We measure reaction rates for clients in their own laboratories, and we build the instruments that we take there. We need a rapid quench-flow unit. This is a bench instrument that drives two reagents together, lets them react for some milliseconds, stops the reaction with a third liquid and delivers the result to a tube. All three liquids are driven at once, in equal volumes.

Staff set up a run by hand, without undoing a liquid line. The quench may be dilute acid or alkali. A wrong setting must not break a syringe. One person carries the unit, and ordinary hand tools must do for repairs.

The unit must work with what we already stock:
- 1 mL glass syringe barrels: 4.6 mm bore, 9 mm outside, 1/4-28 nose
- our common stepper motor: NEMA 34, 83 mm diameter, 90 mm long, 2.2 N m holding
- our separate controller, which holds the motor driver and connects by a 25-way D-sub plug
- a water circulator with 4 mm bore hose

| Need | Target or limit |
|---|---|
| Units a year | 20 |
| Width x depth x height, without free leads | 240 x 300 x 560 mm |
| Mass | 12 kg |
| Thrust on the syringes together | 500 N working, 1,100 N rated |
| Syringe speed | 100 mm/s |
| Travel between mechanical ends | 56 mm |
| Liquid pressure | 10 bar |
| Reaction time | any value from 7 to 100 ms |
| Each reagent held for one shot | 80 microlitres at most |
| Liquid temperature, from syringe to quench | that of the water, 5 to 40 °C at 0.5 bar |
| Motor supply | 48 V, 4 A a phase |
| Cost to build | 8,000 euros |

The designer's answer:

## What the numbers ask for

A 4.6 mm bore displaces 16.6 microlitres per millimetre. At 100 mm/s the two reagents together flow at 2 x 16.6 x 100 = 3.3 mL/s. An age of 7 ms therefore leaves only 23 microlitres between mixing and quench.

At 10 bar each plunger needs 16.6 N. With seal friction I estimate 135 N for all three, so most of the 500 N is reserve for starting and stopping.

## Standing up, with the motor inside the frame

| Choice | Taken | Rejected, and why |
|---|---|---|
| Attitude | vertical, pushing up | horizontal: motor to valve head is 469 mm, the depth limit 300 |
| Drive | 12 x 5 ball screw, direct | belt on a 32 mm pulley: 500 N x 16 mm = 8 N m, the motor holds 2.2 |
| Syringes | one push bar | three drives: two more motors, and a ratio that can drift |
| Reaction time | four lines and a selector | one line: a 14:1 speed range, down to 7 mm/s |

The motor stands below the screw, in an arch cut through the upright. Behind an uncut plate its axis would lie at least 69 mm from the syringe row; here it is 47 mm.

The upright is 10 mm thick. Alone, even an uncut 180 mm plate would bend 1.4 mm at valve height under a 50 N hand push: 50 x 446³ / (3 x 69,000 x 15,000). Two ribs, 343 mm tall and 76 mm deep at the foot, stiffen it.

## Where the thrust goes

- **Motor:** 500 N needs 500 x 0.005 / (2π x 0.9) = 0.44 N m. The rated 1,100 N needs 1 N m, and stall gives about 2,400 N once the drag of the preloaded slide and bearings is taken off. Full speed is 1,200 rpm.
- **Screw and coupling:** these are rated at 3.8 kN and 6 N m. One step is 0.025 mm, or 0.4 microlitres a syringe.
- **Bearing cap:** pushing up forces the screw down, so a pair of 708 bearings loads the cap beneath them. It bends at 182 MPa at stall. Its screws' preload bends it too, so they are tightened to only 600 N each.
- **Upright:** two 3 mm dowels pass the thrust into it. Beside the slide's window it bears 1,100 x 23 / 1,877 = 13 MPa in bending.
- **Push bar:** it rests on a 3 mm ledge. Its two M4 screws each hold 1,100 x 12 / 4.5 / 2 = 1.5 kN.

Limit switches trip 2.5 mm before the rubber buffers. Aluminium channels round the screw carry an overrun into the end blocks.

Each rod foot can shift 0.5 mm on a steel strip before it is tightened, so each plunger finds its own barrel.

Uncovered, the push bar and the slider could pinch fingers with up to 2,400 N. A fixed, clear guard therefore encloses bar and rods over their whole travel, from the bath to 15 mm below the slot's foot, and its floor keeps hands out from below. It clears the bar's screw heads by 2 mm. It is acrylic, because alkali attacks polycarbonate.

## Valves that yield before the glass

Each syringe has a rotary valve with three places: drive, fill, and load the tube beyond. A grooved PTFE disc turns on a flat ported seat. If it were clamped rigidly, cold flow would slacken it, so disc springs follow it. They press with about 130 N, against 77 N of lift at 10 bar.

If the drive runs against a shut valve, the disc should lift at 15 to 45 bar and let the liquid off through a drain. At 45 bar the glass sees 4.5 x (4.5² + 2.3²) / (4.5² - 2.3²) = 7.7 MPa. Borosilicate is usually allowed 7, or 41 bar here, so the springs must be eased to about 118 N before release.

Drag and detent together take about 0.1 N m at a valve and 0.22 N m at the selector. At the selector handle's long end that is 13 N.

Reagents wait in narrow loops of about 65 microlitres between valve and mixer, and the syringes push them out with buffer. This saves filling whole syringes with reagent. A needle valve at the back lets the overflow out while the loops are loaded.

## Four reaction times in one body

Two mixer blocks joined by tube would have to be undone for every change. I put both mixers in one selector body. The reagents meet as opposed 0.8 mm jets at 1,662 / 0.5 = 3.3 m/s. A sprung disc then chooses the line:

| Line | Volume, estimated | At 100 mm/s |
|---|---|---|
| Groove in the seat | 18 microlitres | 5.4 ms |
| Drilled line | 41 | 12 ms |
| Short tube loop | 87 | 26 ms |
| Long tube loop | 172 | 52 ms |

Slowing to 43 mm/s fills the steps between them and reaches 120 ms. The fifth place loads the samples.

## Water, leads and hoses

Water enters at the bath's floor and leaves by its roof. It then floods the rear housing round the sample loops and returns from the top of that, so it carries the air out. The acrylic window's O-ring is squeezed sideways, so the front frame only retains the window.

One harness runs down the upright in two clips to the D-sub plug. Its contacts bear 5 A and the motor leads are doubled on them. The temperature probe has its own plug.

## Making twenty a year

No mould or die pays at this volume, so every piece we make is cut from stock. PPSU bears the quenches and costs less than PEEK, so it serves for the wetted bodies.

| Pieces | Material | Process and what it asks |
|---|---|---|
| Upright, ribs, blocks, stops, push bar | aluminium 6061-T6 | milled; windows and pockets with rounded corners |
| Bath, valve head, rear housing | aluminium 6061-T6 | milled in four set-ups; the bath's slanting water riser needs a fifth |
| Base | aluminium 6061-T6 | laser-cut, then drilled |
| Front frame, wear strip | stainless 304 | laser-cut |
| Posts, rod feet, stems | stainless 303 | turned |
| Push rods, needle | stainless 316 | turned |
| Valve and selector bodies, waste block | PPSU | turned or milled; straight drilled ways |
| Discs, plunger tips | PTFE | turned |
| Levers, valve bonnets, knob tube | acetal | milled or turned |
| Gland nuts | PVC | turned, hexagon milled |
| Rod guard | acrylic | 3 mm sheet, folded hot; floor cemented in |

Motor, slide with ball screw, bearings, coupling, barrels, fittings, springs, switches and a position potentiometer are bought.

## Building and opening it

1. Posts, motor and coupling go on the base.
2. The slide is built aside and joined to upright and bath. This column is lowered into the coupling, and the ribs follow.
3. Head, valves, barrels and window are fitted, then the plungers and the push bar. The rod guard goes over them with four screws, which come out again to change a barrel.
4. The selector is plumbed on the bench. Its tubes are joined to the valves through the open back of the housing, and the rear plate closes it.

A valve's bonnet unscrews through the front frame, so its disc can be changed without draining the bath.

## Check against the brief

| Target | Verdict |
|---|---|
| 20 a year | met: no moulds or dies, only drilling jigs |
| Size | met as drawn: 212 x 270 x about 508 mm; to be checked with the selector's jacket, the rear cover and the grip |
| Mass | met: about 9.6 kg by estimate, which leaves 2.4 kg for the jacket, the rear cover and the grip |
| 500 N, 1,100 N rated | to be tested: the motor must give 1 N m while running, and only the screws' friction holds the bath on the upright; it has to be worked out for 2,400 N, and dowels added if it falls short |
| 100 mm/s | to be tested at 1,200 rpm |
| 56 mm travel | met: 56 between buffers, 51 between switches |
| 10 bar | to be tested for leaks |
| 7 to 100 ms | to be tested: 5.4 to 120 ms calculated |
| 80 microlitres | to be tested: about 65 held; rinsing takes more |
| Temperature | missed in the selector and its two tube loops, which stand in room air; elsewhere to be tested. A jacket with the circulator's water in its walls must enclose all three and stay dry inside, where the selector's drain opens; its room beside the upright and its hold on the temperature have to be checked, and it may take some of the 28 mm of width still free |
| No broken syringe | missed by the sum at 45 bar, 7.7 MPa against 7; with the eased springs, disc lift by 41 bar is to be tested |
| Dilute acid or alkali | met in the quench's path of glass, PTFE, PEEK and PPSU; open in the valve head's aluminium drains, which alkali attacks and which need a lining |
| Settings by hand, lines closed | met: three levers, a knob and the selector's handle, which takes 13 N |
| Carried by one person, hand tools | carrying met by mass, 9.6 of 12 kg, but a safe grip has yet to be drawn; tools missed: the valve bonnets need a pin spanner, the locknut a hook spanner, and the fine tubes' nuts at selector and valves slotted sockets in two sizes. Would you accept these four tools packed with each unit? |
| Stock parts, controller, circulator, 48 V | met: the motor's four flange holes are countersunk before it is fitted, and a four-wire Pt100 thermometer packed with the unit reads the temperature probe; not shown for the D-sub's pin layout, which must be matched to your controller |
| 8,000 euros | not costed, which has to be done before release; direct drive, bought slide, PPSU and processes without moulds serve it |

Weak spots, all still open:
- The rod guard covers the front only. From behind, a finger can still get under the slider, or above it where a shot closes it on the upper buffer, through the 12 mm between rail and upright. Nobody has to reach there during a shot, and the manual forbids it while the drive is on, but that is no guard: a rear cover must close the gap.
- No interlock stops a shot against a shut valve, and that shot is lost. Can you live with that, or shall we add valve switches?
- There is no encoder or brake. The potentiometer shows only gross loss of position, and the motor must stay energised to hold it firmly. Do you want either fitted?
- At stall on 4 A a phase the push bar's screws bear 3.2 kN each, so the controller's current limit is set to 4 A and no higher. The screws must be ordered in A2-70, which yields at 3.95 kN.

I have yet to draw the selector's water jacket, the rear cover, the grip and the drains' lining, so the model that follows lacks them. I won't release the unit for building until they are there.

design.py (build123d, millimetres) builds the pieces and their assembly, and ends with product, the parts list, where each made piece names the folder of its shop programs. Its other words: bodies: what moves as one, the first standing still; joins: how the copies of a body hold; joints: a tree, each at 0 in the pose drawn; holds_by: the pair that keeps a setting, or hand, or load; stops: copies that meet at the end of a range; couples: gears, screws, belts and cables; followers: pushed along until they touch; cables: drawn only; order: each copy with the way it comes from, and how far; show: about six seconds of the product at work; yearly: how many are made in a year; spec: the ratings, loads, sizes and flows of such a product; drives: what moves each axis; tools: tool points with their payload; unit: two parts of one bought reducer or screw. Part 1 of 4:

FILE: design.py
"""Rapid quench-flow unit: a stepper and a ball screw push three syringes up into a valve head."""
import math
from collections import namedtuple

from build123d import *


# y = 0 is the upright's back face; the operator stands at +y.
UP, DOWN, FORE, AFT, RIGHT, LEFT = (0, 0, 1), (0, 0, -1), (0, 1, 0), (0, -1, 0), (1, 0, 0), (-1, 0, 0)
ORIGIN = (0, 0, 0)
ON = (Align.CENTER, Align.CENTER, Align.MIN)

# ---------------------------------------------------------------- standard holes and outlines
PITCH = {2: 0.4, 2.5: 0.45, 3: 0.5, 4: 0.7, 5: 0.8}
CLEAR = {2.5: 2.9, 3: 3.4, 4: 4.5, 5: 5.5}
CAP_HEAD = {2: 3.8, 2.5: 4.5, 3: 5.5, 4: 7, 5: 8.5}
BUTTON_HEAD = {2.5: (4.7, 1.4), 3: (5.7, 1.65), 4: (7.6, 2.2), 5: (9.5, 2.75)}
SUNK_HEAD = {3: 6.72, 5: 11.2}
Port = namedtuple("Port", "d pitch core depth tapped entered")  # a tightened nut has entered 1.5 pitches less far than the tap
PORT, MICRO_PORT = Port(6.35, 0.907, 5.5, 6.4, 5, 3.5), Port(3.5, 0.635, 2.9, 5.5, 4.5, 3.4)  # 1/4-28 UNF and 6-40 UNF flat-bottom fluid ports
PASSAGE, WAY, JET = 1.2, 1, 0.8  # bores of the adapters, of the valves' drilled ways and of the mixers' jets
MOUTH = 0.3  # the chamfer on a hole that a dowel enters or a hand meets
DOWEL_D, DOWEL_L, DOWEL_DEPTH = 3, 8, 4.5  # ISO 2338
DOWEL_SLOT_W, DOWEL_SLOT_L = 3.02, 4  # takes the second dowel of a pair and points at the first, so their distance may be 0.5 off
SEAL_LEAD, SEAL_LEAD_ANGLE, SEAL_LEAD_ROUND = 0.9, 20, 0.2  # an O-ring's lead-in after ISO 3601-2; its edges are rounded as it is cut
SEAL_LEAD_RISE = SEAL_LEAD * math.tan(math.radians(SEAL_LEAD_ANGLE))
BLANK_PORT = Port(4.83, 0.794, 4.1, 6, 4.8, 3.6)  # 10-32 UNF flat-bottom port; a headless plug seals on its floor and shuts a cross drilling
TIP_FIT = 0.09  # the PTFE plunger tips seal by being so much larger than their barrels

Bore = namedtuple("Bore", "kind points way d depth through pitch", defaults=(False, 0))


def drilled(points, way, d, depth, through=False):
    return [Bore("drill", points, way, d, depth, through)]


def flat_bottomed(points, way, d, depth):
    return [Bore("flat", points, way, d, depth)]


def bored(points, way, d, depth):
    return [Bore("bore", points, way, d, depth), Bore("sink", points, way, d + 0.8, 0.4)]


def reamed(points, way, d, depth, through=False):
    return drilled(points, way, d - 0.2, depth + (not through), through) + [Bore("ream", points, way, d, depth, through)]


def chamfered(points, way, d):
    return [Bore("sink", points, way, d + 2 * MOUTH, MOUTH)]


def dowelled(points, way):
    return reamed(points, way, DOWEL_D, DOWEL_DEPTH) + chamfered(points, way, DOWEL_D)


def located(pair, way, thickness=None):
    """A piece goes onto two dowels with a hole and a slot along x; through a thickness, if that is given."""
    hole = reamed(pair[:1], way, DOWEL_D, thickness, True) if thickness else dowelled(pair[:1], way)
    return hole + [Bore("slot", pair[1:], way, DOWEL_SLOT_W, thickness or DOWEL_DEPTH, bool(thickness))]


def seal_seated(points, way, d, depth):
    """An O-ring's seat, so deep behind its lead-in."""
    return flat_bottomed(points, way, d, SEAL_LEAD + depth) + [Bore("lead", points, way, d, SEAL_LEAD)]


def tapped(points, way, m, depth, through=False, pitch=None):
    pitch = pitch or PITCH[m]
    return drilled(points, way, m - pitch, depth + 3 * pitch * (not through), through) + [Bore("tap", points, way, m, depth, through, pitch)]


def cleared(points, way, m, thickness):
    return drilled(points, way, CLEAR[m], thickness, True)


def countersunk(points, way, m, thickness):
    return cleared(points, way, m, thickness) + [Bore("sink", points, way, SUNK_HEAD[m], (SUNK_HEAD[m] - CLEAR[m]) / 2)]


def counterbored(points, way, m, thickness, depth):
    return cleared(points, way, m, thickness) + flat_bottomed(points, way, CAP_HEAD[m] + 0.5, depth)


def ported(points, way, port=PORT):
    return flat_bottomed(points, way, port.core, port.depth) + [Bore("tap", points, way, port.d, port.tapped, False, port.pitch)]


def blanked(points, way, depth):
    return ported(points, way, BLANK_PORT._replace(depth=depth, tapped=depth - BLANK_PORT.depth + BLANK_PORT.tapped))


def heading(a, b):
    return (Vector(b) - Vector(a)).normalized()


def passage(a, b, d=WAY):
    """A fine drilling from a point on a floor to the point where it meets another."""
    way = tuple(heading(a, b))
    return drilled([ahead(a, way, -0.15)], way, d, math.dist(a, b) + 0.15)


def ahead(point, way, length):
    return tuple(p + length * w for p, w in zip(point, way))


def moved(points, way, length):
    return [ahead(p, way, length) for p in points]


def both(*points):
    """Each point on the right and on the left."""
    return [(side * x, y, z) for x, y, z in points for side in (1, -1)]


def about(origin, bores):
    """Holes that are laid out on the product, measured from a piece's origin."""
    return [b._replace(points=moved(b.points, origin, -1)) for b in bores]


def oblong(u0, u1, v0, v1, r=0):
    """An outline is a list of corners: two coordinates and a radius."""
    return [(u0, v0, r), (u1, v0, r), (u1, v1, r), (u0, v1, r)]


def above(z, corners):
    return [(x, h - z, r) for x, h, r in corners]


def polar(r, degrees, z=0):
    return (r * math.cos(math.radians(degrees)), r * math.sin(math.radians(degrees)), z)


def stepped(z, *steps, edge=0.3):
    """The outside (r, z) of a turned piece from z on; a step is (diameter, end) or (diameter, end, chamfer)."""
    points, sizes = [], [0, *(s[0] for s in steps), 0]
    for k, (d, end, *own) in enumerate(steps):
        r, c = d / 2, own[0] if own else edge
        points += [(r - c, z), (r, z + c)] if d > sizes[k] else [(r, z)]
        points += [(r, end - c), (r - c, end)] if d > sizes[k + 2] else [(r, end)]
        z = end
    return [p for k, p in enumerate(points) if math.dist(p, points[k - 1]) > 1e-6]


# ---------------------------------------------------------------- main sizes
FOOT_D, FOOT_H = 20, 10
WIDTH, BASE_BACK, BASE_FRONT, BASE_T = 180, -130, 140, 5
DECK = FOOT_H + BASE_T
UPRIGHT_T, UPRIGHT_TOP, UPRIGHT_TOP_W, UPRIGHT_KNEE = 10, 440, 158, 295
NOTCH_X, NOTCH_Z = -65, 425.5  # room for the selector's loops
ARCH_W, ARCH_TOP = 98, 112.5
SLOT_W, SLOT_FOOT = 53, 201.5
SLOT_TOP = 390
RIB_X, RIB_T, RIB_H, RIB_FOOT, RIB_TIP = 72.5, 6, 343, 76, 12

AXIS_Y = -19  # motor and ball screw
MOTOR_FACE, MOTOR_SQUARE, MOTOR_BOLTS, MOTOR_PILOT, MOTOR_SHAFT = 106.5, 82.5, 69.6, 73, 9.525  # NEMA 34
MOTOR_D, MOTOR_L, MOTOR_FLANGE_T, MOTOR_CAP = 83, 89.5, 4.5, 9.5
STACK_TOP, STACK_FOOT, ROTOR_D, TIE_CIRCLE, MOTOR_BEARINGS = -19, -70, 44, 73, (-12, -85)
POST_D, POST_L = 9, MOTOR_FACE - MOTOR_FLANGE_T - DECK
COUPLING_D, COUPLING_L, COUPLING_Z, CLAMP_X, CLAMP_END = 30, 57, 109.5, 9, 6.5

RAIL_W, RAIL_FOOT, RAIL_TOP, RAIL_BACK = 48, 200, 427, -36
RAIL_FRONT, RAIL_FLOOR, CHANNEL_W, BALL_D, BALL_X = -12, -29, 34, 3.5, 16.7
RAIL_HOLE_X, RAIL_HOLES = 14, [213.5 + 50 * k for k in range(5)]
SCREW_D, LEAD, JOURNAL, SCREW_END = 12, 5, 8, 6
BLOCK_BACK, THRUST_Z, CAP_T, BLOCK_RIB, BLOCK_POCKET_H, BLOCK_POCKET = -35, 180, 4, 15, 16, 6
THRUST_BEARING, TOP_BEARING, MOTOR_BEARING = (8, 12.5, 22, 7), (6, 8.9, 15, 5), (10, 15.1, 26, 8)  # 708, 696, 6000: bore, inner ring, outside, width
BEARING_NIP = 0.6  # the thrust pair stands out of its seat, so that the cap clamps even the narrowest matched pair of ISO 492
BEARING_Z = THRUST_Z - BEARING_NIP
SHOULDER_Z, TOP_BEARING_Z = BEARING_Z + 2 * THRUST_BEARING[3], RAIL_TOP + 2
SPACER_L, LOCKNUT_D, LOCKNUT_L = 6, 16, 6
TOP_FLANGE_T, TOP_BLOCK_H, TOP_BOSS_W = 3, 9, 28
SLIDER_Z, SLIDER_L, WIPER_T, TABLE_W, TABLE_Y = 266, 52, 4, 49, 4
STROKE, LIMIT_LEAD = (-14, 42), 2.5  # buffer to buffer; the limit switches trip so much sooner
MID_STROKE = sum(STROKE) / 2
STOP_W, STOP_SLOT, BUFFER_T = 23, 13, 3  # channels round the screw lead an overrun into the end blocks: 5.5 MPa on their pads at 1100 N
BUFFER_Z = SLIDER_Z + STROKE[0] - SLIDER_L / 2 - WIPER_T - BUFFER_T, SLIDER_Z + STROKE[1] + SLIDER_L / 2 + WIPER_T
STOP_ENDS, STOP_SCREW_Z, RAIL_RELIEF = ((RAIL_FOOT, BUFFER_Z[0]), (BUFFER_Z[1] + BUFFER_T, RAIL_TOP)), (216, 356), 0.4

DRIVE_W, DRIVE_FOOT, DRIVE_FRONT = 48, 236, 16
BAR_W, BAR_H, BAR_Z, BAR_BACK, BAR_FRONT = 77, 9, 284.5, 13, 42
BAR_TOP, STRIP_T = BAR_Z + BAR_H, 1
SYRINGE_Y, SYRINGE_PITCH = 28, 25
SYRINGE_X = (SYRINGE_PITCH, 0, -SYRINGE_PITCH)  # reagent A, quench, reagent B
BARREL_D, BARREL_BORE = 9, 4.6  # 1 mL in 60 mm
BARREL_FOOT, BARREL_TOP = 366, 448.5
ROD_FOOT_Z, ROD_FOOT_L, ROD_SOCKET, ROD_COLLAR_D, ROD_SET_Z = BAR_TOP + STRIP_T, 21, 9, 9, 18.2
ROD_D, ROD_PIN_D, ROD_Z, TIP_Z, TIP_L = 4.4, 3, ROD_FOOT_Z + ROD_FOOT_L - ROD_SOCKET, 394.5, 10
STUD_L, PILOT_D, PILOT_END = 6, 1.9, 8  # the stud's pilot backs the tip's crown
FOOT_FLOAT, FOOT_SEAT = 4, 3.5  # wide holes let each foot find its barrel before it is tightened
GLAND_Z, GLAND_AF, GLAND_HEX, GLAND_L, GLAND_M = 359, 18, 10, 25, 16
GUARD_FOOT, GUARD_TOP, GUARD_FRONT, GUARD_T, GUARD_BEND = 186, 371.5, 51, 3, 3  # from below the slot's foot to the bath; 2 clear of the push bar's screws
GUARD_X, GUARD_FLANGE_X = 46, 60  # outside of its walls and of its flanges

HEAD_W, HEAD_FRONT, BATH_FOOT, BATH_TOP, HEAD_TOP = 127, 46, 372, 447, 486
HEAD_DEPTH, HEAD_CORNER = HEAD_FRONT - UPRIGHT_T, 0.5
CAVITY_W, CAVITY_FOOT, CAVITY_TOP, BATH_WALL, SEAL_LAND = 104, 396, 441, 10, 4.5
WINDOW_T, WINDOW_FLANGE, WINDOW_CORD, WINDOW_GLAND, WINDOW_PLAY = 6, 2, 2.5, 2, 0.1  # the O-ring is squeezed sideways by 20%, so the frame only retains
REBATE_DEPTH, WINDOW_GLAND_DEPTH, LEAD_IN = WINDOW_FLANGE + WINDOW_PLAY, 5.4, 0.4
SEAL_CORD, SEAL_GAP, SEAL_SEAT_H = 1.5, 1.2, 2  # O-rings on barrels, spigots and covers, squeezed by 20%
SEAL_SEAT_D = BARREL_D + 2 * SEAL_GAP
PORT_SEAL_D, PORT_SEAL_H = 7.5, 0.8  # O-rings 5 x 1 under barbs, probe and wet screws and round the water ways, squeezed by 20% between seated metal faces
# The water enters at the cavity's floor, leaves by its roof, floods the rear housing round the sample loops, and returns from the top of that down a riser to the outlet.
WATER_D, WATER_UP, WATER_DOWN = 4, (40, 24, BATH_TOP), (-36, 16, BATH_TOP)  # where it crosses from bath to head and back
TOP_SCREW_SINK, HEAD_SCREW_X, HEAD_SCREW_SINK = 2, 57.5, 9
CUSHION_CORD = 2.5  # a ring stretched round each barrel on the bath's floor; it seals nothing
FRAME_T, FRAME_FOOT, SIGHT_W, SIGHT_FOOT, SIGHT_TOP, FASCIA_T = 2, 378, 90, 396.5, 443, 0.5
EDGE = 3.3  # from the head's edges to its screws
SIDE_X, FRAME_ROW_X, FRAME_SIDE_Z = HEAD_W / 2 - EDGE, (12.5, 51.5), (395, 431, 462.5)

# Each valve's plug is a grooved PTFE disc that disc springs press on a flat, ported seat, which takes up wear and cold flow.
# A plug lifts at 15 to 45 bar, as far as the liquid spreads under it, and lets it off through a drain: a shot against a shut valve puts 8 MPa on the glass at most.
PLUG_T, GROOVE_W, GROOVE_DEPTH, PLUG_PLAY = 3.5, 1, 0.8, 0.1
TONGUE_W, TONGUE_H, TONGUE_OFFSET = 0.9, 1, 1.5  # off centre, so that a plug fits one way only
PLUG_SLOT_W, PLUG_SLOT_DEPTH = 1, 1.2  # the tongue stays off the floor, so the collar alone presses the plug; the slot is narrow, so the lands under it are pressed too
COLLAR_D, COLLAR_L, COLLAR_BORE = 13.7, 4, 14
STEM_D, STEM_FLAT, STEM_FLAT_L, RUNNING = 6, 2.5, 9, 0.05  # 6 mm knob stem with a flat
STEM_BEARING_D, STEM_BEARING_H, STEM_WASHER_T = 14, 5, 1.5  # thrust ball bearing F6-14M
Springs = namedtuple("Springs", "t free fitted count")  # disc springs DIN 2093, 12.5 x 6.2, stacked alternately
SPRING_D, SPRING_BORE = 12.5, 6.2
VALVE_SPRINGS = Springs(0.35, 0.8, 0.575, 2)  # 130 N against 77 N of lift at 10 bar; the plug drags 35 N mm
SELECTOR_SPRINGS = Springs(0.5, 0.85, 0.675, 4)  # 215 N against 152 N of lift at 10 bar; the plug drags 80 N mm
DETENT_M, DETENT_L, DETENT_BALL, DETENT_STROKE, DIMPLE_D = 5, 12, 3, 0.9, 2.7  # each ball pulls its stem in with 70 N mm, from up to 10 degrees off
DETENT_NOSE_R, DETENT_R = COLLAR_D / 2 + 0.1, (COLLAR_D - DIMPLE_D) / 2 + DETENT_BALL / math.sqrt(2)  # the plunger's nose; the ball's centre, seated in a dimple

VALVE_Z, BONNET_D, BONNET_FRONT = 461, 22, 52
VALVE_D, VALVE_BACK, VALVE_L, VALVE_SPIGOT_D, VALVE_SPIGOT_L, VALVE_SEAT = 21, 13, 28.5, 13, 6.5, 19.5
PLUG_D, VALVE_PORT_R, PORT_PLANE, PIN_REACH = 10, 2.5, SYRINGE_Y - VALVE_BACK, 10.2
VALVE_STEM_Z, VALVE_DETENT_Z = VALVE_SEAT + PLUG_T, VALVE_SEAT + PLUG_T + COLLAR_L / 2
KEY_Z, KEY_L = VALVE_SPIGOT_L + 1.7, 18  # a dowel in the head keys each body, so that no torque reaches the syringe
BONNET_PITCH, BONNET_L, BONNET_GRIP = 1, BONNET_FRONT - VALVE_BACK - VALVE_L, HEAD_FRONT - VALVE_BACK - VALVE_L  # M22 x 1: it clamps the body, and comes out through the frame
DRAIN_D, DRAIN_DEPTH = 3, 1.5
VALVE_PLACES = {"drive": 0, "fill": 90, "load": 180}  # syringe to loop; fill port to syringe; fill port to loop
LEVER_Y, LEVER_W, LEVER_H, LEVER_ENDS, HANDLE_ENDS, LEVER_SOCKET, LEVER_SET_Z = 52.5, 10.5, 16, (-11.5, 11.5), (-10.5, 16.5), 10.5, 5.5
VALVE_STEM_L = LEVER_Y + LEVER_SOCKET - VALVE_BACK - VALVE_STEM_Z

HOUSING_BACK, HOUSING_FOOT, CORNER_DEPTH = -19, 440.5, 3
HOUSING_DEPTH = UPRIGHT_T - HOUSING_BACK
JACKET_W, JACKET_FOOT, JACKET_TOP, JACKET_R, JACKET_LAND = 94, 451.5, 476.5, 5.5, 1.2  # the housing's water room
PLATE_W, PLATE_H, PLATE_T, KNOB_Z = 114, 34, 5, 463
PLATE_SPIGOT, COVER_PLAY, COVER_GLAND = 3.5, 0.1, 2.2  # plate and waste block squeeze their O-rings sideways
WASTE_W, WASTE_H, WASTE_R, WASTE_FRONT, WASTE_IN_Y, WASTE_OUT_Y = 36, 19, 4, -5, -8.5, -12.5
NEEDLE_D, NEEDLE_GUIDE, CHAMBER_D, NEEDLE_SEAT_Y = 5, 4.5, 2.8, -10.9  # the needle's shoulder lands on the guide's floor 0.2 after the cone has seated; floor and seat are cut in one set-up
NEEDLE_Y, NEEDLE_SEAL_Z, NEEDLE_STOP, NEEDLE_L, NEEDLE_THREAD = -10, 6.2, 70, 90, (48, 66)
TUBE_D, TUBE_L, KNOB_D, KNOB_L, KNOB_Y, KNOB_SET_Z = 22, 63, 30, 30, -88, 7  # the knob stays clear of the tube when the valve is shut
TUBE_PILOT, TUBE_BOLT_R, TUBE_CLEAR = 1, 7.6, 35

# Both mixers lie in the selector. The reagents meet as opposed jets (3.3 m/s at full speed) and rise to the middle of the seat. One groove of the plug leads them into a delay line,
# the other from its end into the quench, which runs round a groove in the seat to the exit. Idle lines are shut at both ends.
SELECTOR_Y, SELECTOR_Z, SELECTOR_D, SELECTOR_L, DECKS = -4.5, 465, 35, 29, (6, 18)
LOOP_ANGLES, BLANK_ANGLE, EXIT_ANGLE = (225, 315), 135, 270
SPIGOT_D, SPIGOT_L, FEED_R, SELECTOR_SEAT, LINE_R, QUENCH_R = 16, 8, 4.6, 20, 3.3, 5.3
FEED_ANGLES = {"A": BLANK_ANGLE, "B": BLANK_ANGLE + 180, "quench": BLANK_ANGLE + 90, "waste": BLANK_ANGLE - 90}  # ports in the spigot
JET_R, BLANK_FLOORS, TURN_D, TURN_L, TURN_PITCH = 3.5, (5, 11.5), 2.6, 1.8, 1.5  # the jets' length; the plugs' seats; the room in which the drilled line turns back, and its two ways
INDEX, LINE_START, QUENCH_ENDS = 72, 189, (248, -82)  # a line ends half a step after its start
# At "load" the sample loops overflow through the first mixer to the waste valve, so each holds its own volume.
SELECTOR_PLACES = {name: INDEX * k for k, name in enumerate(("long loop", "short loop", "groove", "load", "drilled line"))}
SELECTOR_DETENTS, WEEP_ANGLE = (270, 270 + 2 * INDEX), 240
SELECTOR_BOLT_R, SELECTOR_FLANGE_D, SELECTOR_FLANGE_T, NECK_D, NECK_L = 11.5, 29, 2.5, 21, 12.5
HANDLE_Z = SELECTOR_L + NECK_L + 0.5
SELECTOR_STEM_Z, SELECTOR_DETENT_Z = SELECTOR_SEAT + PLUG_T, SELECTOR_SEAT + PLUG_T + COLLAR_L / 2
SELECTOR_STEM_L = HANDLE_Z + LEVER_SOCKET - SELECTOR_STEM_Z
FITTING_D, FITTING_H, FILL_PORT_H, LUER_D, BARB_HEX = 7, 7, 20, 4.2, 4
NUT_GAP, NUT_AF, NUT_HEX, MICRO_AF, MICRO_H = 0.8, 8, 5, 4, 5  # a nut's head stands clear, so that its ferrule is squeezed
FINE_TUBE, WIDE_TUBE, HOSE = (1.6, 0.8), (3.2, 1.2), (6, 4)  # outside, bore
BEND_R, TUBE_NIP = 8, 0.08  # the fine tubes' least bend; the squeeze of a ferrule or swaged hub
SAMPLE_TUBES, DELAY_TUBES = ((1.6, 0.75), (1.6, 1)), ((3.2, 1), (3.2, 0.75))  # the shorter sample loop has the wider bore: both hold 65 microlitres from seat to mixer

POT_X, POT_Z, POT_L, POT_BODY_L, POT_W, POT_H, POT_HOLES, POT_TRAVEL, POT_PIN_Z = -29, 280.5, 83, 72, 9, 7, 78, 60, 35
POT_LEVER_Z, POT_PINS = POT_Z - MID_STROKE, (-1.5, 0, 1.5)
BRACKET_X, BRACKET_L, BRACKET_T, BRACKET_SLOT, BRACKET_SLOT_DROP = (-33.5, -8.5), 84, 3, 20, 3.5
FORK_T, FORK_BACK, FORK_FRONT, FORK_FOOT, FORK_TOP, FORK_SLOT, FORK_SLOT_END = 7.5, -28, -1, 254, 271, 4.3, -20
SWITCH_X, SWITCH_Z, SWITCH_PITCH, SWITCH_T, SWITCH_PX = 34, (227.5, 333.5), 6.5, 5.8, -1.5
CAM_Z = sum(SWITCH_Z) / 2 + SWITCH_PX - MID_STROKE
CAM_T, CAM_W, CAM_Y, CAM_START, CAM_FLAT, CAM_END, CAM_RAMP, CAM_BOLTS = 3.7, 13, -7.3, 6, 27, 31, 1.2, (10, 22)
CAM_SHIM = 0.5  # changed in steps of 0.1 until each cam presses its switch in by 0.6; it trips at 0.4 and bears 0.7
HARNESS_D, HARNESS_Y, CLIP_REACH, CLIPS = 6, -4, 7.5, ((57.5, 240, 1), (63, 138, -1))  # x, z, side of the screw
EARTH_AT, EARTH_ANGLE = (0, -106, DECK), 65

# ---------------------------------------------------------------- origins of the pieces
DECK_AT = (0, 0, DECK)
MOTOR_AT, COUPLING_AT, RAIL_AT = (0, AXIS_Y, MOTOR_FACE), (0, AXIS_Y, COUPLING_Z), (0, AXIS_Y, RAIL_FOOT)
THRUST_AT, TOP_AT, SLIDER_AT = (0, AXIS_Y, THRUST_Z), (0, AXIS_Y, RAIL_TOP), (0, AXIS_Y, SLIDER_Z)
DRIVE_AT, BAR_AT, STRIP_AT = (0, TABLE_Y, DRIVE_FOOT), (0, SYRINGE_Y, BAR_Z), (0, SYRINGE_Y, BAR_TOP)
GUARD_AT = (0, UPRIGHT_T, GUARD_FOOT)
CAM_AT, FORK_AT, BRACKET_AT = (TABLE_W / 2 + CAM_SHIM, CAM_Y, CAM_Z), (-TABLE_W / 2, 0, POT_LEVER_Z), (POT_X, RAIL_BACK - BRACKET_T, POT_Z)
BATH_AT, HEAD_AT, FRAME_AT = (0, UPRIGHT_T, BATH_FOOT), (0, UPRIGHT_T, VALVE_Z), (0, HEAD_FRONT, VALVE_Z)
WINDOW_AT = (0, HEAD_FRONT - WINDOW_T, CAVITY_FOOT)
HOUSING_AT = (0, HOUSING_BACK, KNOB_Z)  # rear housing, rear plate and waste block
SELECTOR_AT = (-HEAD_W / 2, SELECTOR_Y, SELECTOR_Z)
SELECTOR = Plane(SELECTOR_AT, x_dir=AFT, z_dir=LEFT)


def syringes(z, y=SYRINGE_Y):
    return [(x, y, z) for x in SYRINGE_X]


# ---------------------------------------------------------------- screw and dowel patterns, each on the face where two pieces meet
FEET = both((68, -98, FOOT_H), (68, 108, FOOT_H))
POSTS = both((MOTOR_BOLTS / 2, AXIS_Y - MOTOR_BOLTS / 2, DECK), (MOTOR_BOLTS / 2, AXIS_Y + MOTOR_BOLTS / 2, DECK))
CLAMP_SCREWS = [(CLAMP_X, AXIS_Y, COUPLING_Z + z) for z in (CLAMP_END, COUPLING_L - CLAMP_END)]
UPRIGHT_SCREWS = both((58, UPRIGHT_T / 2, DECK), (82, UPRIGHT_T / 2, DECK))
RIB_FOOT_Y, RIB_SCREW_Z = (-25, -60), (34, 340.5)
RIB_FOOT_SCREWS, RIB_SCREWS = both(*[(RIB_X, y, DECK) for y in RIB_FOOT_Y]), both(*[(RIB_X, 0, z) for z in RIB_SCREW_Z])
THRUST_SCREWS, TOP_SCREWS, THRUST_DOWELS = both((6.7, 0, 195)), both((6.7, 0, 431)), both((17, 0, 190))
RAIL_SCREWS = [both((20, -24.5, z)) for z in (RAIL_FOOT, RAIL_TOP)]
RAIL_DOWELS = [both((20.5, -15, z)) for z in (RAIL_FOOT, RAIL_TOP)]
CAP_SCREWS = both((13.5, AXIS_Y - 5.5, THRUST_Z), (13.5, AXIS_Y + 5.5, THRUST_Z))
DRIVE_SCREWS = both((19.5, TABLE_Y, SLIDER_Z - 14.5), (19.5, TABLE_Y, SLIDER_Z + 14.5))
DRIVE_DOWELS = both((12, TABLE_Y, SLIDER_Z))
BAR_SCREWS, STRIP_SCREWS = both((19.5, BAR_BACK, BAR_Z + BAR_H / 2)), both((35, SYRINGE_Y, BAR_TOP))
CAM_SCREWS = [(TABLE_W / 2, CAM_Y, CAM_Z + side * z) for side in (-1, 1) for z in CAM_BOLTS]
FORK_SCREWS = [(-TABLE_W / 2, -6.5, z) for z in (258.5, 266.5)]
STOP_SCREWS = [(0, RAIL_BACK + RAIL_RELIEF, z) for z in STOP_SCREW_Z]
BRACKET_SCREWS = [(-RAIL_HOLE_X, RAIL_BACK, z) for z in RAIL_HOLES[1:3]]
POT_SCREWS = [ahead(BRACKET_AT, UP, side * POT_HOLES / 2) for side in (-1, 1)]
SWITCH_SCREWS = [(SWITCH_X, 0, z + side * SWITCH_PITCH / 2) for z in SWITCH_Z for side in (-1, 1)]
CLIP_SCREWS = [(x + side * CLIP_REACH, 0, z) for x, z, side in CLIPS]
GUARD_SCREWS = both((54, UPRIGHT_T, 200), (54, UPRIGHT_T, 355))
BATH_SCREWS = both(*[(SIDE_X, UPRIGHT_T, z) for z in FRAME_SIDE_Z[:2]])
BARBS, PROBE_AT = both((48, UPRIGHT_T, 396.5)), (-47, UPRIGHT_T, 426)
HEAD_DOWELS, HEAD_SCREWS = both((50, 15, BATH_TOP)), both((HEAD_SCREW_X, SYRINGE_Y, BATH_TOP))
TOP_SCREW_SEATS = moved(TOP_SCREWS, FORE, UPRIGHT_T + BATH_WALL - TOP_SCREW_SINK)
FRAME_LOWER = both(*[(x, HEAD_FRONT, FRAME_FOOT + EDGE) for x in FRAME_ROW_X], *[(SIDE_X, HEAD_FRONT, z) for z in FRAME_SIDE_Z[:2]])
FRAME_UPPER = both(*[(x, HEAD_FRONT, HEAD_TOP - EDGE) for x in FRAME_ROW_X], (SIDE_X, HEAD_FRONT, FRAME_SIDE_Z[2]))
HOUSING_LOWER, HOUSING_UPPER = both((SIDE_X, UPRIGHT_T, HOUSING_FOOT + EDGE)), both((SIDE_X, UPRIGHT_T, HEAD_TOP - EDGE))
PLATE_SCREWS = both((53, HOUSING_BACK, 453.5), (53, HOUSING_BACK, 474.5))
WASTE_SCREWS = both((13, HOUSING_BACK, 457.5))
SELECTOR_SCREWS = [ahead(SELECTOR_AT, way, SELECTOR_BOLT_R) for way in (FORE, AFT)]
WASTE_IN, WASTE_OUT, WASTE_GLAND = (WASTE_W / 2, WASTE_IN_Y, KNOB_Z), (-WASTE_W / 2, WASTE_OUT_Y, KNOB_Z), (-44, WASTE_OUT_Y, HOUSING_FOOT)
TUBE_BOLTS = [polar(TUBE_BOLT_R, 45 + 90 * k, -TUBE_PILOT) for k in range(4)]
TUBE_SCREWS = [(x, HOUSING_BACK, KNOB_Z + z) for x, z, _ in TUBE_BOLTS]
VALVE_OUTLETS, FILL_PORTS = syringes(VALVE_Z, VALVE_BACK), syringes(VALVE_Z + VALVE_D / 2)
SELECTOR_BOLTS = both((SELECTOR_BOLT_R, 0, 0))
FEEDS = {name: polar(FEED_R, angle, -SPIGOT_L) for name, angle in FEED_ANGLES.items()}
KEYS, VALVE_DETENTS = syringes(HEAD_TOP, VALVE_BACK + KEY_Z), syringes(HEAD_TOP, VALVE_BACK + VALVE_DETENT_Z)

# ---------------------------------------------------------------- outlines and holes of the stand
BASE_OUTLINE = oblong(-WIDTH / 2, WIDTH / 2, BASE_BACK, BASE_FRONT, 2)
BASE_HOLES = about(DECK_AT, countersunk(moved(POSTS + UPRIGHT_SCREWS, DOWN, BASE_T), UP, 5, BASE_T)
                   + countersunk(moved(RIB_FOOT_SCREWS, DOWN, BASE_T), UP, 3, BASE_T)
                   + tapped([ahead(EARTH_AT, DOWN, BASE_T)], UP, 4, BASE_T, True))
NOTCH_EDGE = (UPRIGHT_TOP_W + (WIDTH - UPRIGHT_TOP_W) * (UPRIGHT_TOP - NOTCH_Z) / (UPRIGHT_TOP - UPRIGHT_KNEE)) / 2
UPRIGHT_OUTLINE = above(DECK, [
    (-WIDTH / 2, DECK, 0), (-ARCH_W / 2, DECK, 0), (-ARCH_W / 2, ARCH_TOP, 4.5), (ARCH_W / 2, ARCH_TOP, 4.5), (ARCH_W / 2, DECK, 0), (WIDTH / 2, DECK, 0),
    (WIDTH / 2, UPRIGHT_KNEE, 200), (UPRIGHT_TOP_W / 2, UPRIGHT_TOP, 1), (NOTCH_X, UPRIGHT_TOP, 1), (NOTCH_X, NOTCH_Z, 4.5), (-NOTCH_EDGE, NOTCH_Z, 1), (-WIDTH / 2, UPRIGHT_KNEE, 200)])
UPRIGHT_SLOT = above(DECK, oblong(-SLOT_W / 2, SLOT_W / 2, SLOT_FOOT, SLOT_TOP, 4.5))
UPRIGHT_HOLES = about(DECK_AT, counterbored(moved(BATH_SCREWS, AFT, UPRIGHT_T), FORE, 3, UPRIGHT_T, 3)
                      + cleared(RIB_SCREWS + THRUST_SCREWS, FORE, 3, UPRIGHT_T) + cleared(TOP_SCREWS, FORE, 5, UPRIGHT_T)
                      + drilled(moved(BARBS + [PROBE_AT], AFT, UPRIGHT_T), FORE, 10, UPRIGHT_T, True)
                      + dowelled(THRUST_DOWELS, FORE) + tapped(SWITCH_SCREWS, FORE, 2, 5) + tapped(CLIP_SCREWS, FORE, 3, 5.5)
                      + tapped(UPRIGHT_SCREWS, UP, 5, 12.5) + tapped(GUARD_SCREWS, AFT, 3, 6))
RIB_OUTLINE = [(0, 0, 0), (0, RIB_H, 0), (-RIB_TIP, RIB_H, 1), (-RIB_FOOT, 0, 0)]
RIB_HOLES = tapped([(0, 0, z - DECK) for z in RIB_SCREW_Z], AFT, 3, 7) + tapped([(0, y, 0) for y in RIB_FOOT_Y], UP, 3, 8)
POST_PROFILE = stepped(0, (POST_D, POST_L))
POST_HOLES = tapped([ORIGIN], UP, 5, 9) + tapped([(0, 0, POST_L)], DOWN, 5, 9)
GUARD_DEPTH = GUARD_FRONT - UPRIGHT_T
GUARD_RIGHT = [(GUARD_X - GUARD_T, GUARD_DEPTH - GUARD_T, GUARD_BEND), (GUARD_X - GUARD_T, 0, GUARD_BEND + GUARD_T), (GUARD_FLANGE_X, 0, 0),
               (GUARD_FLANGE_X, GUARD_T, 0), (GUARD_X, GUARD_T, GUARD_BEND), (GUARD_X, GUARD_DEPTH, GUARD_BEND + GUARD_T)]
GUARD_SECTION = GUARD_RIGHT + [(-x, y, r) for x, y, r in GUARD_RIGHT[::-1]]
GUARD_FLOOR = oblong(GUARD_T - GUARD_X, GUARD_X - GUARD_T, 0, GUARD_DEPTH - GUARD_T)
GUARD_HOLES = about(GUARD_AT, cleared(GUARD_SCREWS, FORE, 3, GUARD_T))
COUPLING_HOLES = about(COUPLING_AT, counterbored(moved(CLAMP_SCREWS, AFT, COUPLING_D / 2), FORE, 4, COUPLING_D / 2, 11) + tapped(CLAMP_SCREWS, FORE, 4, 14, True))

# ---------------------------------------------------------------- outlines and holes of the slide
RAIL_BORES = about(RAIL_AT, tapped(RAIL_SCREWS[0], UP, 3, 9) + tapped(RAIL_SCREWS[1], DOWN, 3, 9) + dowelled(RAIL_DOWELS[0], UP) + dowelled(RAIL_DOWELS[1], DOWN)
                   + tapped(BRACKET_SCREWS, FORE, 3, RAIL_FLOOR - RAIL_BACK, True)
                   + cleared(STOP_SCREWS, FORE, 4, RAIL_FLOOR - RAIL_BACK)
                   + drilled([p for z in RAIL_HOLES for p in both((RAIL_HOLE_X, RAIL_BACK, z)) if p not in BRACKET_SCREWS], FORE, CLEAR[4], RAIL_FLOOR - RAIL_BACK + 1, True))
SLIDER_HOLES = about(SLIDER_AT, tapped(DRIVE_SCREWS, AFT, 4, 9.5) + dowelled(DRIVE_DOWELS, AFT) + tapped(CAM_SCREWS, LEFT, 2.5, 6) + tapped(FORK_SCREWS, RIGHT, 2.5, 6))
BLOCK_OUTLINE = oblong(-RAIL_W / 2, RAIL_W / 2, BLOCK_BACK - AXIS_Y, -AXIS_Y, 0.5)
THRUST_H = RAIL_FOOT - THRUST_Z
THRUST_POCKETS = [oblong(*sorted((side * BLOCK_RIB / 2, side * (RAIL_W / 2 + 4))), -4, BLOCK_POCKET_H, 2.5) for side in (1, -1)]
THRUST_HOLES = about(THRUST_AT, drilled([THRUST_AT], UP, 17, THRUST_H, True) + bored([THRUST_AT], UP, THRUST_BEARING[2], SHOULDER_Z - THRUST_Z)
                     + counterbored(moved(RAIL_SCREWS[0], DOWN, THRUST_H), UP, 3, THRUST_H, 12) + tapped(CAP_SCREWS, UP, 3, 7)
                     + located(RAIL_DOWELS[0], DOWN) + located(THRUST_DOWELS, AFT) + tapped(THRUST_SCREWS, AFT, 3, 7))
CAP_HOLES = about(THRUST_AT, drilled([ahead(THRUST_AT, DOWN, CAP_T)], UP, 17, CAP_T, True) + countersunk(moved(CAP_SCREWS, DOWN, CAP_T), UP, 3, CAP_T))
TOP_HOLES = about(TOP_AT, drilled([ahead(TOP_AT, UP, TOP_BLOCK_H)], DOWN, 13, TOP_BLOCK_H, True) + bored([ahead(TOP_AT, UP, TOP_BLOCK_H)], DOWN, TOP_BEARING[2], TOP_BLOCK_H - 1.5)
                  + cleared(RAIL_SCREWS[1], UP, 3, TOP_FLANGE_T) + located(RAIL_DOWELS[1], UP, TOP_FLANGE_T) + tapped(TOP_SCREWS, AFT, 5, 8.5))
STOP_BACK, STOP_FRONT = RAIL_FLOOR - AXIS_Y, RAIL_FRONT - AXIS_Y
STOP_SECTION = [(-STOP_W / 2, STOP_BACK, 0), (STOP_W / 2, STOP_BACK, 0), (STOP_W / 2, STOP_FRONT, 0), (STOP_SLOT / 2, STOP_FRONT, 0),
                (STOP_SLOT / 2, -STOP_SLOT / 2, 0), (-STOP_SLOT / 2, -STOP_SLOT / 2, 0), (-STOP_SLOT / 2, STOP_FRONT, 0), (-STOP_W / 2, STOP_FRONT, 0)]
BUFFER_OUTLINE = [(x, y, 0.5) for x, y, _ in STOP_SECTION]
STOP_L = [top - foot for foot, top in STOP_ENDS]
STOP_HOLES = [tapped([(0, STOP_BACK, z - foot)], FORE, 4, -STOP_BACK - STOP_SLOT / 2, True) for z, (foot, _) in zip(STOP_SCREW_Z, STOP_ENDS)]
SPACER_PROFILE, SPACER_HOLES = stepped(0, (12, SPACER_L), edge=0.2), drilled([(0, 0, SPACER_L)], DOWN, JOURNAL + 0.1, SPACER_L, True)
DRIVE_OUTLINE = oblong(-DRIVE_W / 2, DRIVE_W / 2, 0, BAR_TOP - DRIVE_FOOT, 0.5)
DRIVE_HOLES = about(DRIVE_AT, cleared(DRIVE_SCREWS, FORE, 4, DRIVE_FRONT - TABLE_Y) + located(DRIVE_DOWELS, FORE)
                    + tapped(moved(BAR_SCREWS, AFT, BAR_BACK - TABLE_Y), FORE, 4, BAR_BACK - TABLE_Y, True))
BAR_OUTLINE = oblong(-BAR_W / 2, BAR_W / 2, BAR_BACK - SYRINGE_Y, BAR_FRONT - SYRINGE_Y, 0.5)
BAR_HOLES = about(BAR_AT, cleared(BAR_SCREWS, FORE, 4, BAR_FRONT - BAR_BACK) + tapped(STRIP_SCREWS, DOWN, 2.5, BAR_H, True)
                  + drilled(syringes(BAR_Z), UP, FOOT_FLOAT, BAR_H, True) + flat_bottomed(syringes(BAR_Z), UP, 7, FOOT_SEAT))
STRIP_OUTLINE = oblong(-38, 38, -8, 13, 1)
STRIP_HOLES = about(STRIP_AT, drilled(syringes(BAR_TOP), UP, FOOT_FLOAT + 0.5, STRIP_T, True) + cleared(STRIP_SCREWS, UP, 2.5, STRIP_T))
CAM_OUTLINE = [(0, CAM_START, 0), (CAM_T, CAM_START, 0), (CAM_T, CAM_FLAT, 0), (CAM_T - CAM_RAMP, CAM_END, 0), (0, CAM_END, 0)]
CAM_HOLES = counterbored([(CAM_T, 0, z) for z in CAM_BOLTS], LEFT, 2.5, CAM_T, 2.5)
FORK_OUTLINE = [(FORK_FRONT, FORK_FOOT - POT_LEVER_Z, 1), (FORK_FRONT, FORK_TOP - POT_LEVER_Z, 1), (FORK_BACK, FORK_TOP - POT_LEVER_Z, 1), (FORK_BACK, FORK_SLOT / 2, 0.8),
                (FORK_SLOT_END, FORK_SLOT / 2, 1.8), (FORK_SLOT_END, -FORK_SLOT / 2, 1.8), (FORK_BACK, -FORK_SLOT / 2, 0.8), (FORK_BACK, FORK_FOOT - POT_LEVER_Z, 4)]
FORK_HOLES = about(FORK_AT, counterbored(moved(FORK_SCREWS, LEFT, FORK_T), RIGHT, 2.5, FORK_T, 2.5))
BRACKET_OUTLINE = oblong(BRACKET_X[0] - POT_X, BRACKET_X[1] - POT_X, -BRACKET_L / 2, BRACKET_L / 2, 0.5)
BRACKET_CUTS = [oblong(x - POT_X - 1.7, x - POT_X + 1.7, z - POT_Z - BRACKET_SLOT_DROP - BRACKET_SLOT / 2, z - POT_Z - BRACKET_SLOT_DROP + BRACKET_SLOT / 2, 1.7) for x, _, z in BRACKET_SCREWS]
BRACKET_CUTS += [[(-1.5, -33, 0.5), (1.5, -33, 0.5), (1.5, 33, 0.3), (2.4, 33, 0.5), (2.4, 36, 0.5), (-2.4, 36, 0.5), (-2.4, 33, 0.5), (-1.5, 33, 0.3)]]  # lever and pins
BRACKET_HOLES = about(BRACKET_AT, tapped(POT_SCREWS, FORE, 2.5, BRACKET_T, True))

# ---------------------------------------------------------------- profiles and holes of the plungers; a groove is (diameter, from, to)
ROD_FOOT_PROFILE = stepped(0, (11, 2.5, 0.5), (ROD_COLLAR_D, ROD_FOOT_L))
ROD_FOOT_GROOVES = [(7.6, 2.5, 15.5)]
ROD_FOOT_HOLES = (tapped([ORIGIN], UP, 3, 7) + flat_bottomed([(0, 0, ROD_FOOT_L)], DOWN, ROD_PIN_D + 0.1, ROD_SOCKET + 0.5)
                  + tapped([(0, ROD_COLLAR_D / 2, ROD_SET_Z)], AFT, 3, 4.2))
ROD_L = TIP_Z - ROD_Z
ROD_PROFILE = stepped(0, (ROD_PIN_D, ROD_SOCKET), (ROD_D, ROD_L, 0.1), (2.5, ROD_L + STUD_L), (PILOT_D, ROD_L + PILOT_END, 0.1))
ROD_GROOVES = [(1.8, ROD_L, ROD_L + 1)]
ROD_THREAD = (2.5, PITCH[2.5], ROD_L + STUD_L, ROD_L + 1)  # diameter, pitch, from, to
TIP_PROFILE, TIP_GROOVES = stepped(0, (BARREL_BORE + TIP_FIT, TIP_L)), [(4.4, 1.5, 5.5), (4.4, 7, 8.5)]
TIP_HOLES = flat_bottomed([ORIGIN], UP, 2.5 - PITCH[2.5], PILOT_END) + [Bore("tap", [ORIGIN], UP, 2.5, STUD_L + 0.7, False, PITCH[2.5])]
GLAND_PROFILE = stepped(0, (20.5, GLAND_HEX, 1), (GLAND_M, GLAND_L - 3, 0.6), (14, GLAND_L))
GLAND_GROOVES, GLAND_THREAD = [(14.4, GLAND_HEX, GLAND_HEX + 2)], (GLAND_M, 1, GLAND_L - 3, GLAND_HEX + 2)
GLAND_HOLES = drilled([(0, 0, GLAND_L)], DOWN, 5.5, GLAND_L, True) + flat_bottomed([(0, 0, GLAND_L)], DOWN, BARREL_D + 0.3, 20)

# ---------------------------------------------------------------- outlines and holes of the bath and head
CAVITY_H = CAVITY_TOP - CAVITY_FOOT


def round_cavity(grow, z=0):
    return oblong(-CAVITY_W / 2 - grow, CAVITY_W / 2 + grow, z - grow, z + CAVITY_H + grow, 6.5 + grow)


BATH_OUTLINE = oblong(-HEAD_W / 2, HEAD_W / 2, 0, BATH_TOP - BATH_FOOT)
CAVITY, REBATE = round_cavity(0, CAVITY_FOOT - BATH_FOOT), round_cavity(SEAL_LAND, CAVITY_FOOT - BATH_FOOT)
WINDOW_OUTLINE, WINDOW_SPIGOT = round_cavity(SEAL_LAND - 0.3), round_cavity(-WINDOW_PLAY)
WINDOW_SEAT = round_cavity(WINDOW_GLAND - WINDOW_PLAY, CAVITY_FOOT - BATH_FOOT)
GLAND_DEPTH = GLAND_Z + GLAND_L - BATH_FOOT
BATH_HOLES = about(BATH_AT, tapped(FRAME_LOWER, AFT, 3, 7) + tapped(BATH_SCREWS + HOUSING_LOWER, FORE, 3, 10)
                   + cleared(moved(TOP_SCREWS, FORE, UPRIGHT_T), FORE, 5, BATH_WALL) + tapped([PROBE_AT], FORE, 5, BATH_WALL, True)
                   + flat_bottomed(moved(TOP_SCREW_SEATS, FORE, TOP_SCREW_SINK), AFT, 10, TOP_SCREW_SINK) + flat_bottomed(TOP_SCREW_SEATS, AFT, PORT_SEAL_D, PORT_SEAL_H)
                   + flat_bottomed(BARBS + [PROBE_AT], FORE, PORT_SEAL_D, PORT_SEAL_H)
                   + drilled(BARBS[:1], FORE, 4.2, BATH_WALL + 7) + drilled(BARBS[1:], FORE, 4.2, BATH_WALL - 2.5) + [Bore("tap", BARBS, FORE, 5, 6, False, PITCH[5])]
                   + drilled([WATER_UP], DOWN, WATER_D, BATH_TOP - CAVITY_TOP, True) + flat_bottomed([WATER_UP, WATER_DOWN], DOWN, PORT_SEAL_D, PORT_SEAL_H)
                   + tapped(HEAD_SCREWS, DOWN, 5, 11.5)
                   + drilled(syringes(BATH_FOOT), UP, BARREL_D + 0.3, CAVITY_FOOT - BATH_FOOT, True)
                   + flat_bottomed(syringes(BATH_FOOT), UP, SEAL_SEAT_D, GLAND_DEPTH + SEAL_SEAT_H)
                   + flat_bottomed(syringes(BATH_FOOT), UP, GLAND_M - 1, GLAND_DEPTH) + [Bore("tap", syringes(BATH_FOOT), UP, GLAND_M, GLAND_DEPTH - 1.5, False, 1)]
                   + drilled(syringes(BATH_TOP), DOWN, BARREL_D + 0.3, BATH_TOP - CAVITY_TOP, True)
                   + flat_bottomed(syringes(BATH_TOP), DOWN, SEAL_SEAT_D, SEAL_SEAT_H) + dowelled(HEAD_DOWELS, DOWN))
BATH_RISER = about(BATH_AT, passage(WATER_DOWN, (BARBS[1][0], WATER_DOWN[1], BARBS[1][2]), WATER_D))  # in the back wall; it slants to pass the probe
HEAD_OUTLINE = above(VALVE_Z, oblong(-HEAD_W / 2, HEAD_W / 2, BATH_TOP, HEAD_TOP, HEAD_CORNER))
VALVE_MOUTHS, VALVE_SHOULDERS = syringes(VALVE_Z, HEAD_FRONT), syringes(VALVE_Z, VALVE_BACK + VALVE_SPIGOT_L)
HEAD_SCREW_MOUTHS, FILL_HOLE_D = moved(HEAD_SCREWS, UP, HEAD_TOP - BATH_TOP), FITTING_D + 0.5
HEAD_ROOF, DRAINS = HEAD_TOP - VALVE_Z - VALVE_D / 2, syringes(BATH_TOP, VALVE_BACK + VALVE_DETENT_Z)
GUTTER = moved([(x, DRAINS[0][1], BATH_TOP + DRAIN_DEPTH) for x in (min(SYRINGE_X), HEAD_W / 2 + DRAIN_D)], HEAD_AT, -1)  # under the head, from the drains to its right end
WATER_WAYS = [b for (x, y, _), z in ((WATER_UP, JACKET_FOOT + WATER_D / 2), (WATER_DOWN, JACKET_TOP - WATER_D / 2))
              for b in drilled([(x, y, BATH_TOP)], UP, WATER_D, z - BATH_TOP + 0.5) + drilled([(x, UPRIGHT_T, z)], FORE, WATER_D, y - UPRIGHT_T + 0.5)]
HEAD_HOLES = about(HEAD_AT, drilled(VALVE_MOUTHS, AFT, VALVE_SPIGOT_D + 0.2, HEAD_DEPTH, True) + bored(VALVE_MOUTHS, AFT, VALVE_D, HEAD_FRONT - VALVE_BACK - VALVE_SPIGOT_L)
                   + seal_seated(VALVE_SHOULDERS, AFT, VALVE_SPIGOT_D + 2 * SEAL_GAP, SEAL_SEAT_H) + [Bore("tap", VALVE_MOUTHS, AFT, BONNET_D, BONNET_GRIP + 0.5, False, BONNET_PITCH)]
                   + tapped(FRAME_UPPER, AFT, 3, 7) + tapped(HOUSING_UPPER, FORE, 3, 10) + located(HEAD_DOWELS, UP)
                   + counterbored(HEAD_SCREW_MOUTHS, DOWN, 5, HEAD_TOP - BATH_TOP, HEAD_SCREW_SINK) + chamfered(HEAD_SCREW_MOUTHS, DOWN, CAP_HEAD[5] + 0.5)
                   + reamed(KEYS, DOWN, DOWEL_D, HEAD_ROOF + 0.5, True) + tapped(VALVE_DETENTS, DOWN, DETENT_M, HEAD_ROOF + 0.5, True)
                   + drilled(DRAINS, UP, DRAIN_D, 5, True) + WATER_WAYS
                   + drilled(syringes(BATH_TOP), UP, BARREL_D + 0.3, 6, True)
                   + drilled(syringes(HEAD_TOP), DOWN, FILL_HOLE_D, 16, True) + chamfered(syringes(HEAD_TOP), DOWN, FILL_HOLE_D))
FRAME_OUTLINE = above(VALVE_Z, oblong(-HEAD_W / 2, HEAD_W / 2, FRAME_FOOT, HEAD_TOP, 0.5))
SIGHT = above(VALVE_Z, oblong(-SIGHT_W / 2, SIGHT_W / 2, SIGHT_FOOT, SIGHT_TOP, 4))
FRAME_HOLES = about(FRAME_AT, cleared(FRAME_LOWER + FRAME_UPPER, FORE, 3, FRAME_T) + drilled(VALVE_MOUTHS, FORE, BONNET_D + 0.4, FRAME_T, True))
NOTCH_R = 3.3  # the fascia's notches round the screw heads
FASCIA_RIGHT = [(HEAD_W / 2, SIGHT_TOP, 0), (HEAD_W / 2, FRAME_SIDE_Z[2] - NOTCH_R, 0), (SIDE_X - NOTCH_R, FRAME_SIDE_Z[2] - NOTCH_R, NOTCH_R),
                (SIDE_X - NOTCH_R, FRAME_SIDE_Z[2] + NOTCH_R, NOTCH_R), (HEAD_W / 2, FRAME_SIDE_Z[2] + NOTCH_R, 0), (HEAD_W / 2, HEAD_TOP, 0.5),
                *[c for x in FRAME_ROW_X[::-1] for c in ((x + NOTCH_R, HEAD_TOP, 0), (x + NOTCH_R, HEAD_TOP - EDGE - NOTCH_R, NOTCH_R),
                                                         (x - NOTCH_R, HEAD_TOP - EDGE - NOTCH_R, NOTCH_R), (x - NOTCH_R, HEAD_TOP, 0))]]

FASCIA_OUTLINE = above(VALVE_Z, FASCIA_RIGHT + [(-x, z, r) for x, z, r in FASCIA_RIGHT[::-1]])
FASCIA_HOLES = drilled(syringes(0, 0), FORE, BONNET_D + 0.6, FASCIA_T, True)
HOUSING_OUTLINE = above(KNOB_Z, oblong(-HEAD_W / 2, HEAD_W / 2, HOUSING_FOOT, HEAD_TOP, HEAD_CORNER))


def round_jacket(grow):
    return above(KNOB_Z, oblong(-JACKET_W / 2 - grow, JACKET_W / 2 + grow, JACKET_FOOT - grow, JACKET_TOP + grow, JACKET_R + grow))


def round_waste_block(grow):
    return oblong(-WASTE_W / 2 - grow, WASTE_W / 2 + grow, -WASTE_H / 2 - grow, WASTE_H / 2 + grow, WASTE_R + grow)


JACKET, PLATE_SEAT, PLATE_BOSS = round_jacket(0), round_jacket(SEAL_GAP - COVER_PLAY), round_jacket(-COVER_PLAY)
JACKET_GROOVE = JACKET_LAND + SEAL_SEAT_H / 2  # from the water room to the middle of the O-ring against the head
WASTE_OUTLINE, WASTE_POCKET, WASTE_SPIGOT = round_waste_block(0), round_waste_block(COVER_PLAY), round_waste_block(COVER_PLAY - SEAL_GAP)
HOUSING_CORNERS = [oblong(*sorted((x - math.copysign(NOTCH_R, x), x + math.copysign(8, x))), *sorted((z - math.copysign(NOTCH_R, z), z + math.copysign(8, z))), NOTCH_R)
                   for x, _, z in moved(HOUSING_LOWER + HOUSING_UPPER, DOWN, KNOB_Z)]
HOUSING_HOLES = about(HOUSING_AT, cleared(HOUSING_LOWER + HOUSING_UPPER, AFT, 3, HOUSING_DEPTH - CORNER_DEPTH) + tapped(PLATE_SCREWS, FORE, 3, 6.5)
                      + reamed([SELECTOR_AT], RIGHT, SPIGOT_D, (HEAD_W - JACKET_W) / 2 + 1, True) + flat_bottomed([SELECTOR_AT], RIGHT, SPIGOT_D + 2 * SEAL_GAP, SEAL_SEAT_H)
                      + tapped(SELECTOR_SCREWS, RIGHT, 3, 9.5)
                      + ported([WASTE_GLAND], UP, MICRO_PORT) + drilled([WASTE_GLAND], UP, FINE_TUBE[0] + 0.1, JACKET_FOOT - HOUSING_FOOT + 1.5, True))
PLATE_OUTLINE = oblong(-PLATE_W / 2, PLATE_W / 2, -PLATE_H / 2, PLATE_H / 2, 1)
PLATE_HOLES = about(HOUSING_AT, cleared(moved(PLATE_SCREWS, AFT, PLATE_T), FORE, 3, PLATE_T) + cleared(moved(WASTE_SCREWS, AFT, PLATE_T), FORE, 2.5, PLATE_T)
                    + countersunk(TUBE_SCREWS, AFT, 3, PLATE_T)
                    + drilled([HOUSING_AT], AFT, NEEDLE_D + 1, PLATE_T, True) + flat_bottomed([ahead(HOUSING_AT, AFT, PLATE_T)], FORE, TUBE_D, TUBE_PILOT))
WASTE_HOLES = about(HOUSING_AT, ported([WASTE_IN], LEFT, MICRO_PORT) + ported([WASTE_OUT], RIGHT, MICRO_PORT)
                    + flat_bottomed([HOUSING_AT], FORE, NEEDLE_D, NEEDLE_GUIDE) + [Bore("sink", [HOUSING_AT], FORE, NEEDLE_D + 0.8, 0.4)]
                    + flat_bottomed([HOUSING_AT], FORE, CHAMBER_D, NEEDLE_SEAT_Y - HOUSING_BACK) + drilled([HOUSING_AT], FORE, PASSAGE, WASTE_IN_Y - HOUSING_BACK + 0.3)
                    + tapped(WASTE_SCREWS, FORE, 2.5, 8))
WASTE_FLOORS = ahead(WASTE_IN, LEFT, MICRO_PORT.depth), ahead(WASTE_OUT, RIGHT, MICRO_PORT.depth)
WASTE_WAYS = about(HOUSING_AT, [b for floor in WASTE_FLOORS for b in passage(floor, (0, *floor[1:]))])


# ---------------------------------------------------------------- profiles and holes of the valves, each along its own z with y upward
def dimples(angles):
    return [b for a in angles for at, way in [([polar(COLLAR_D / 2, a, COLLAR_L / 2)], polar(-1, a))]
            for b in drilled(at, way, 1, DIMPLE_D / 2) + [Bore("sink", at, way, DIMPLE_D, DIMPLE_D / 2 - 0.5)]]


def bearing_seat(stem_z, springs, bonnet_z):
    """The bonnet's bore is so deep that the springs have their fitted height once it is home."""
    return bored([ORIGIN], UP, STEM_BEARING_D, stem_z + COLLAR_L + springs.count * springs.fitted + STEM_BEARING_H - bonnet_z)


VALVE_NOSE = [(VALVE_SPIGOT_D / 2 - 2 * SEAL_LEAD_RISE, 0), (VALVE_SPIGOT_D / 2, 2 * SEAL_LEAD)]  # enters the O-ring that lies in the head
VALVE_PROFILE = VALVE_NOSE + stepped(0, (VALVE_SPIGOT_D, VALVE_SPIGOT_L), (VALVE_D - RUNNING, VALVE_L, 0.4))[2:]
SECTOR, SECTOR_DEPTH = oblong(-14, 14, -14, DOWEL_D / 2, 2.5), VALVE_L - VALVE_DETENT_Z + DOWEL_D / 2 + 0.3  # the stop pin's half turn
DETENT_NOTCH = [(0, r, VALVE_DETENT_Z - DETENT_M / 2 - 0.3) for r in (VALVE_D / 2 + 3, COLLAR_BORE / 2 - 3)]  # room for the ball plunger
KEYWAY = [(0, HEAD_TOP - VALVE_Z - KEY_L - 0.2, z) for z in (VALVE_SPIGOT_L - 2, KEY_Z + 0.2)]
KEYWAY_W, NOTCH_W = DOWEL_D + 0.04, DETENT_M + 1
VALVE_BORES = bored([(0, 0, VALVE_L)], DOWN, COLLAR_BORE, VALVE_L - VALVE_STEM_Z + 0.5) + bored([(0, 0, VALVE_STEM_Z - 0.5)], DOWN, PLUG_D, PLUG_T - 0.5)
VALVE_HOLES = VALVE_BORES + ported([(0, VALVE_D / 2, PORT_PLANE)], AFT) + ported([(0, -VALVE_D / 2, PORT_PLANE)], FORE) + ported([ORIGIN], UP)
VALVE_WAYS = (passage((0, 0, VALVE_SEAT), (0, 0, PORT.depth))  # to the sample loop; then to the fill port and the syringe
              + [b for side in (1, -1) for knee in [(0, side * VALVE_PORT_R, PORT_PLANE)]
                 for b in passage((0, side * VALVE_PORT_R, VALVE_SEAT), knee) + passage((0, side * (VALVE_D / 2 - PORT.depth), PORT_PLANE), ahead(knee, AFT, side * PASSAGE / 2), PASSAGE)])
PLUG_PROFILE = stepped(0, (PLUG_D - PLUG_PLAY, PLUG_T, 0.15))
PLUG_GROOVES, PLUG_ARC = [((0, 0, GROOVE_DEPTH), (0, -VALVE_PORT_R, GROOVE_DEPTH))], (VALVE_PORT_R, 0, 180)  # to the loop; from fill port to syringe
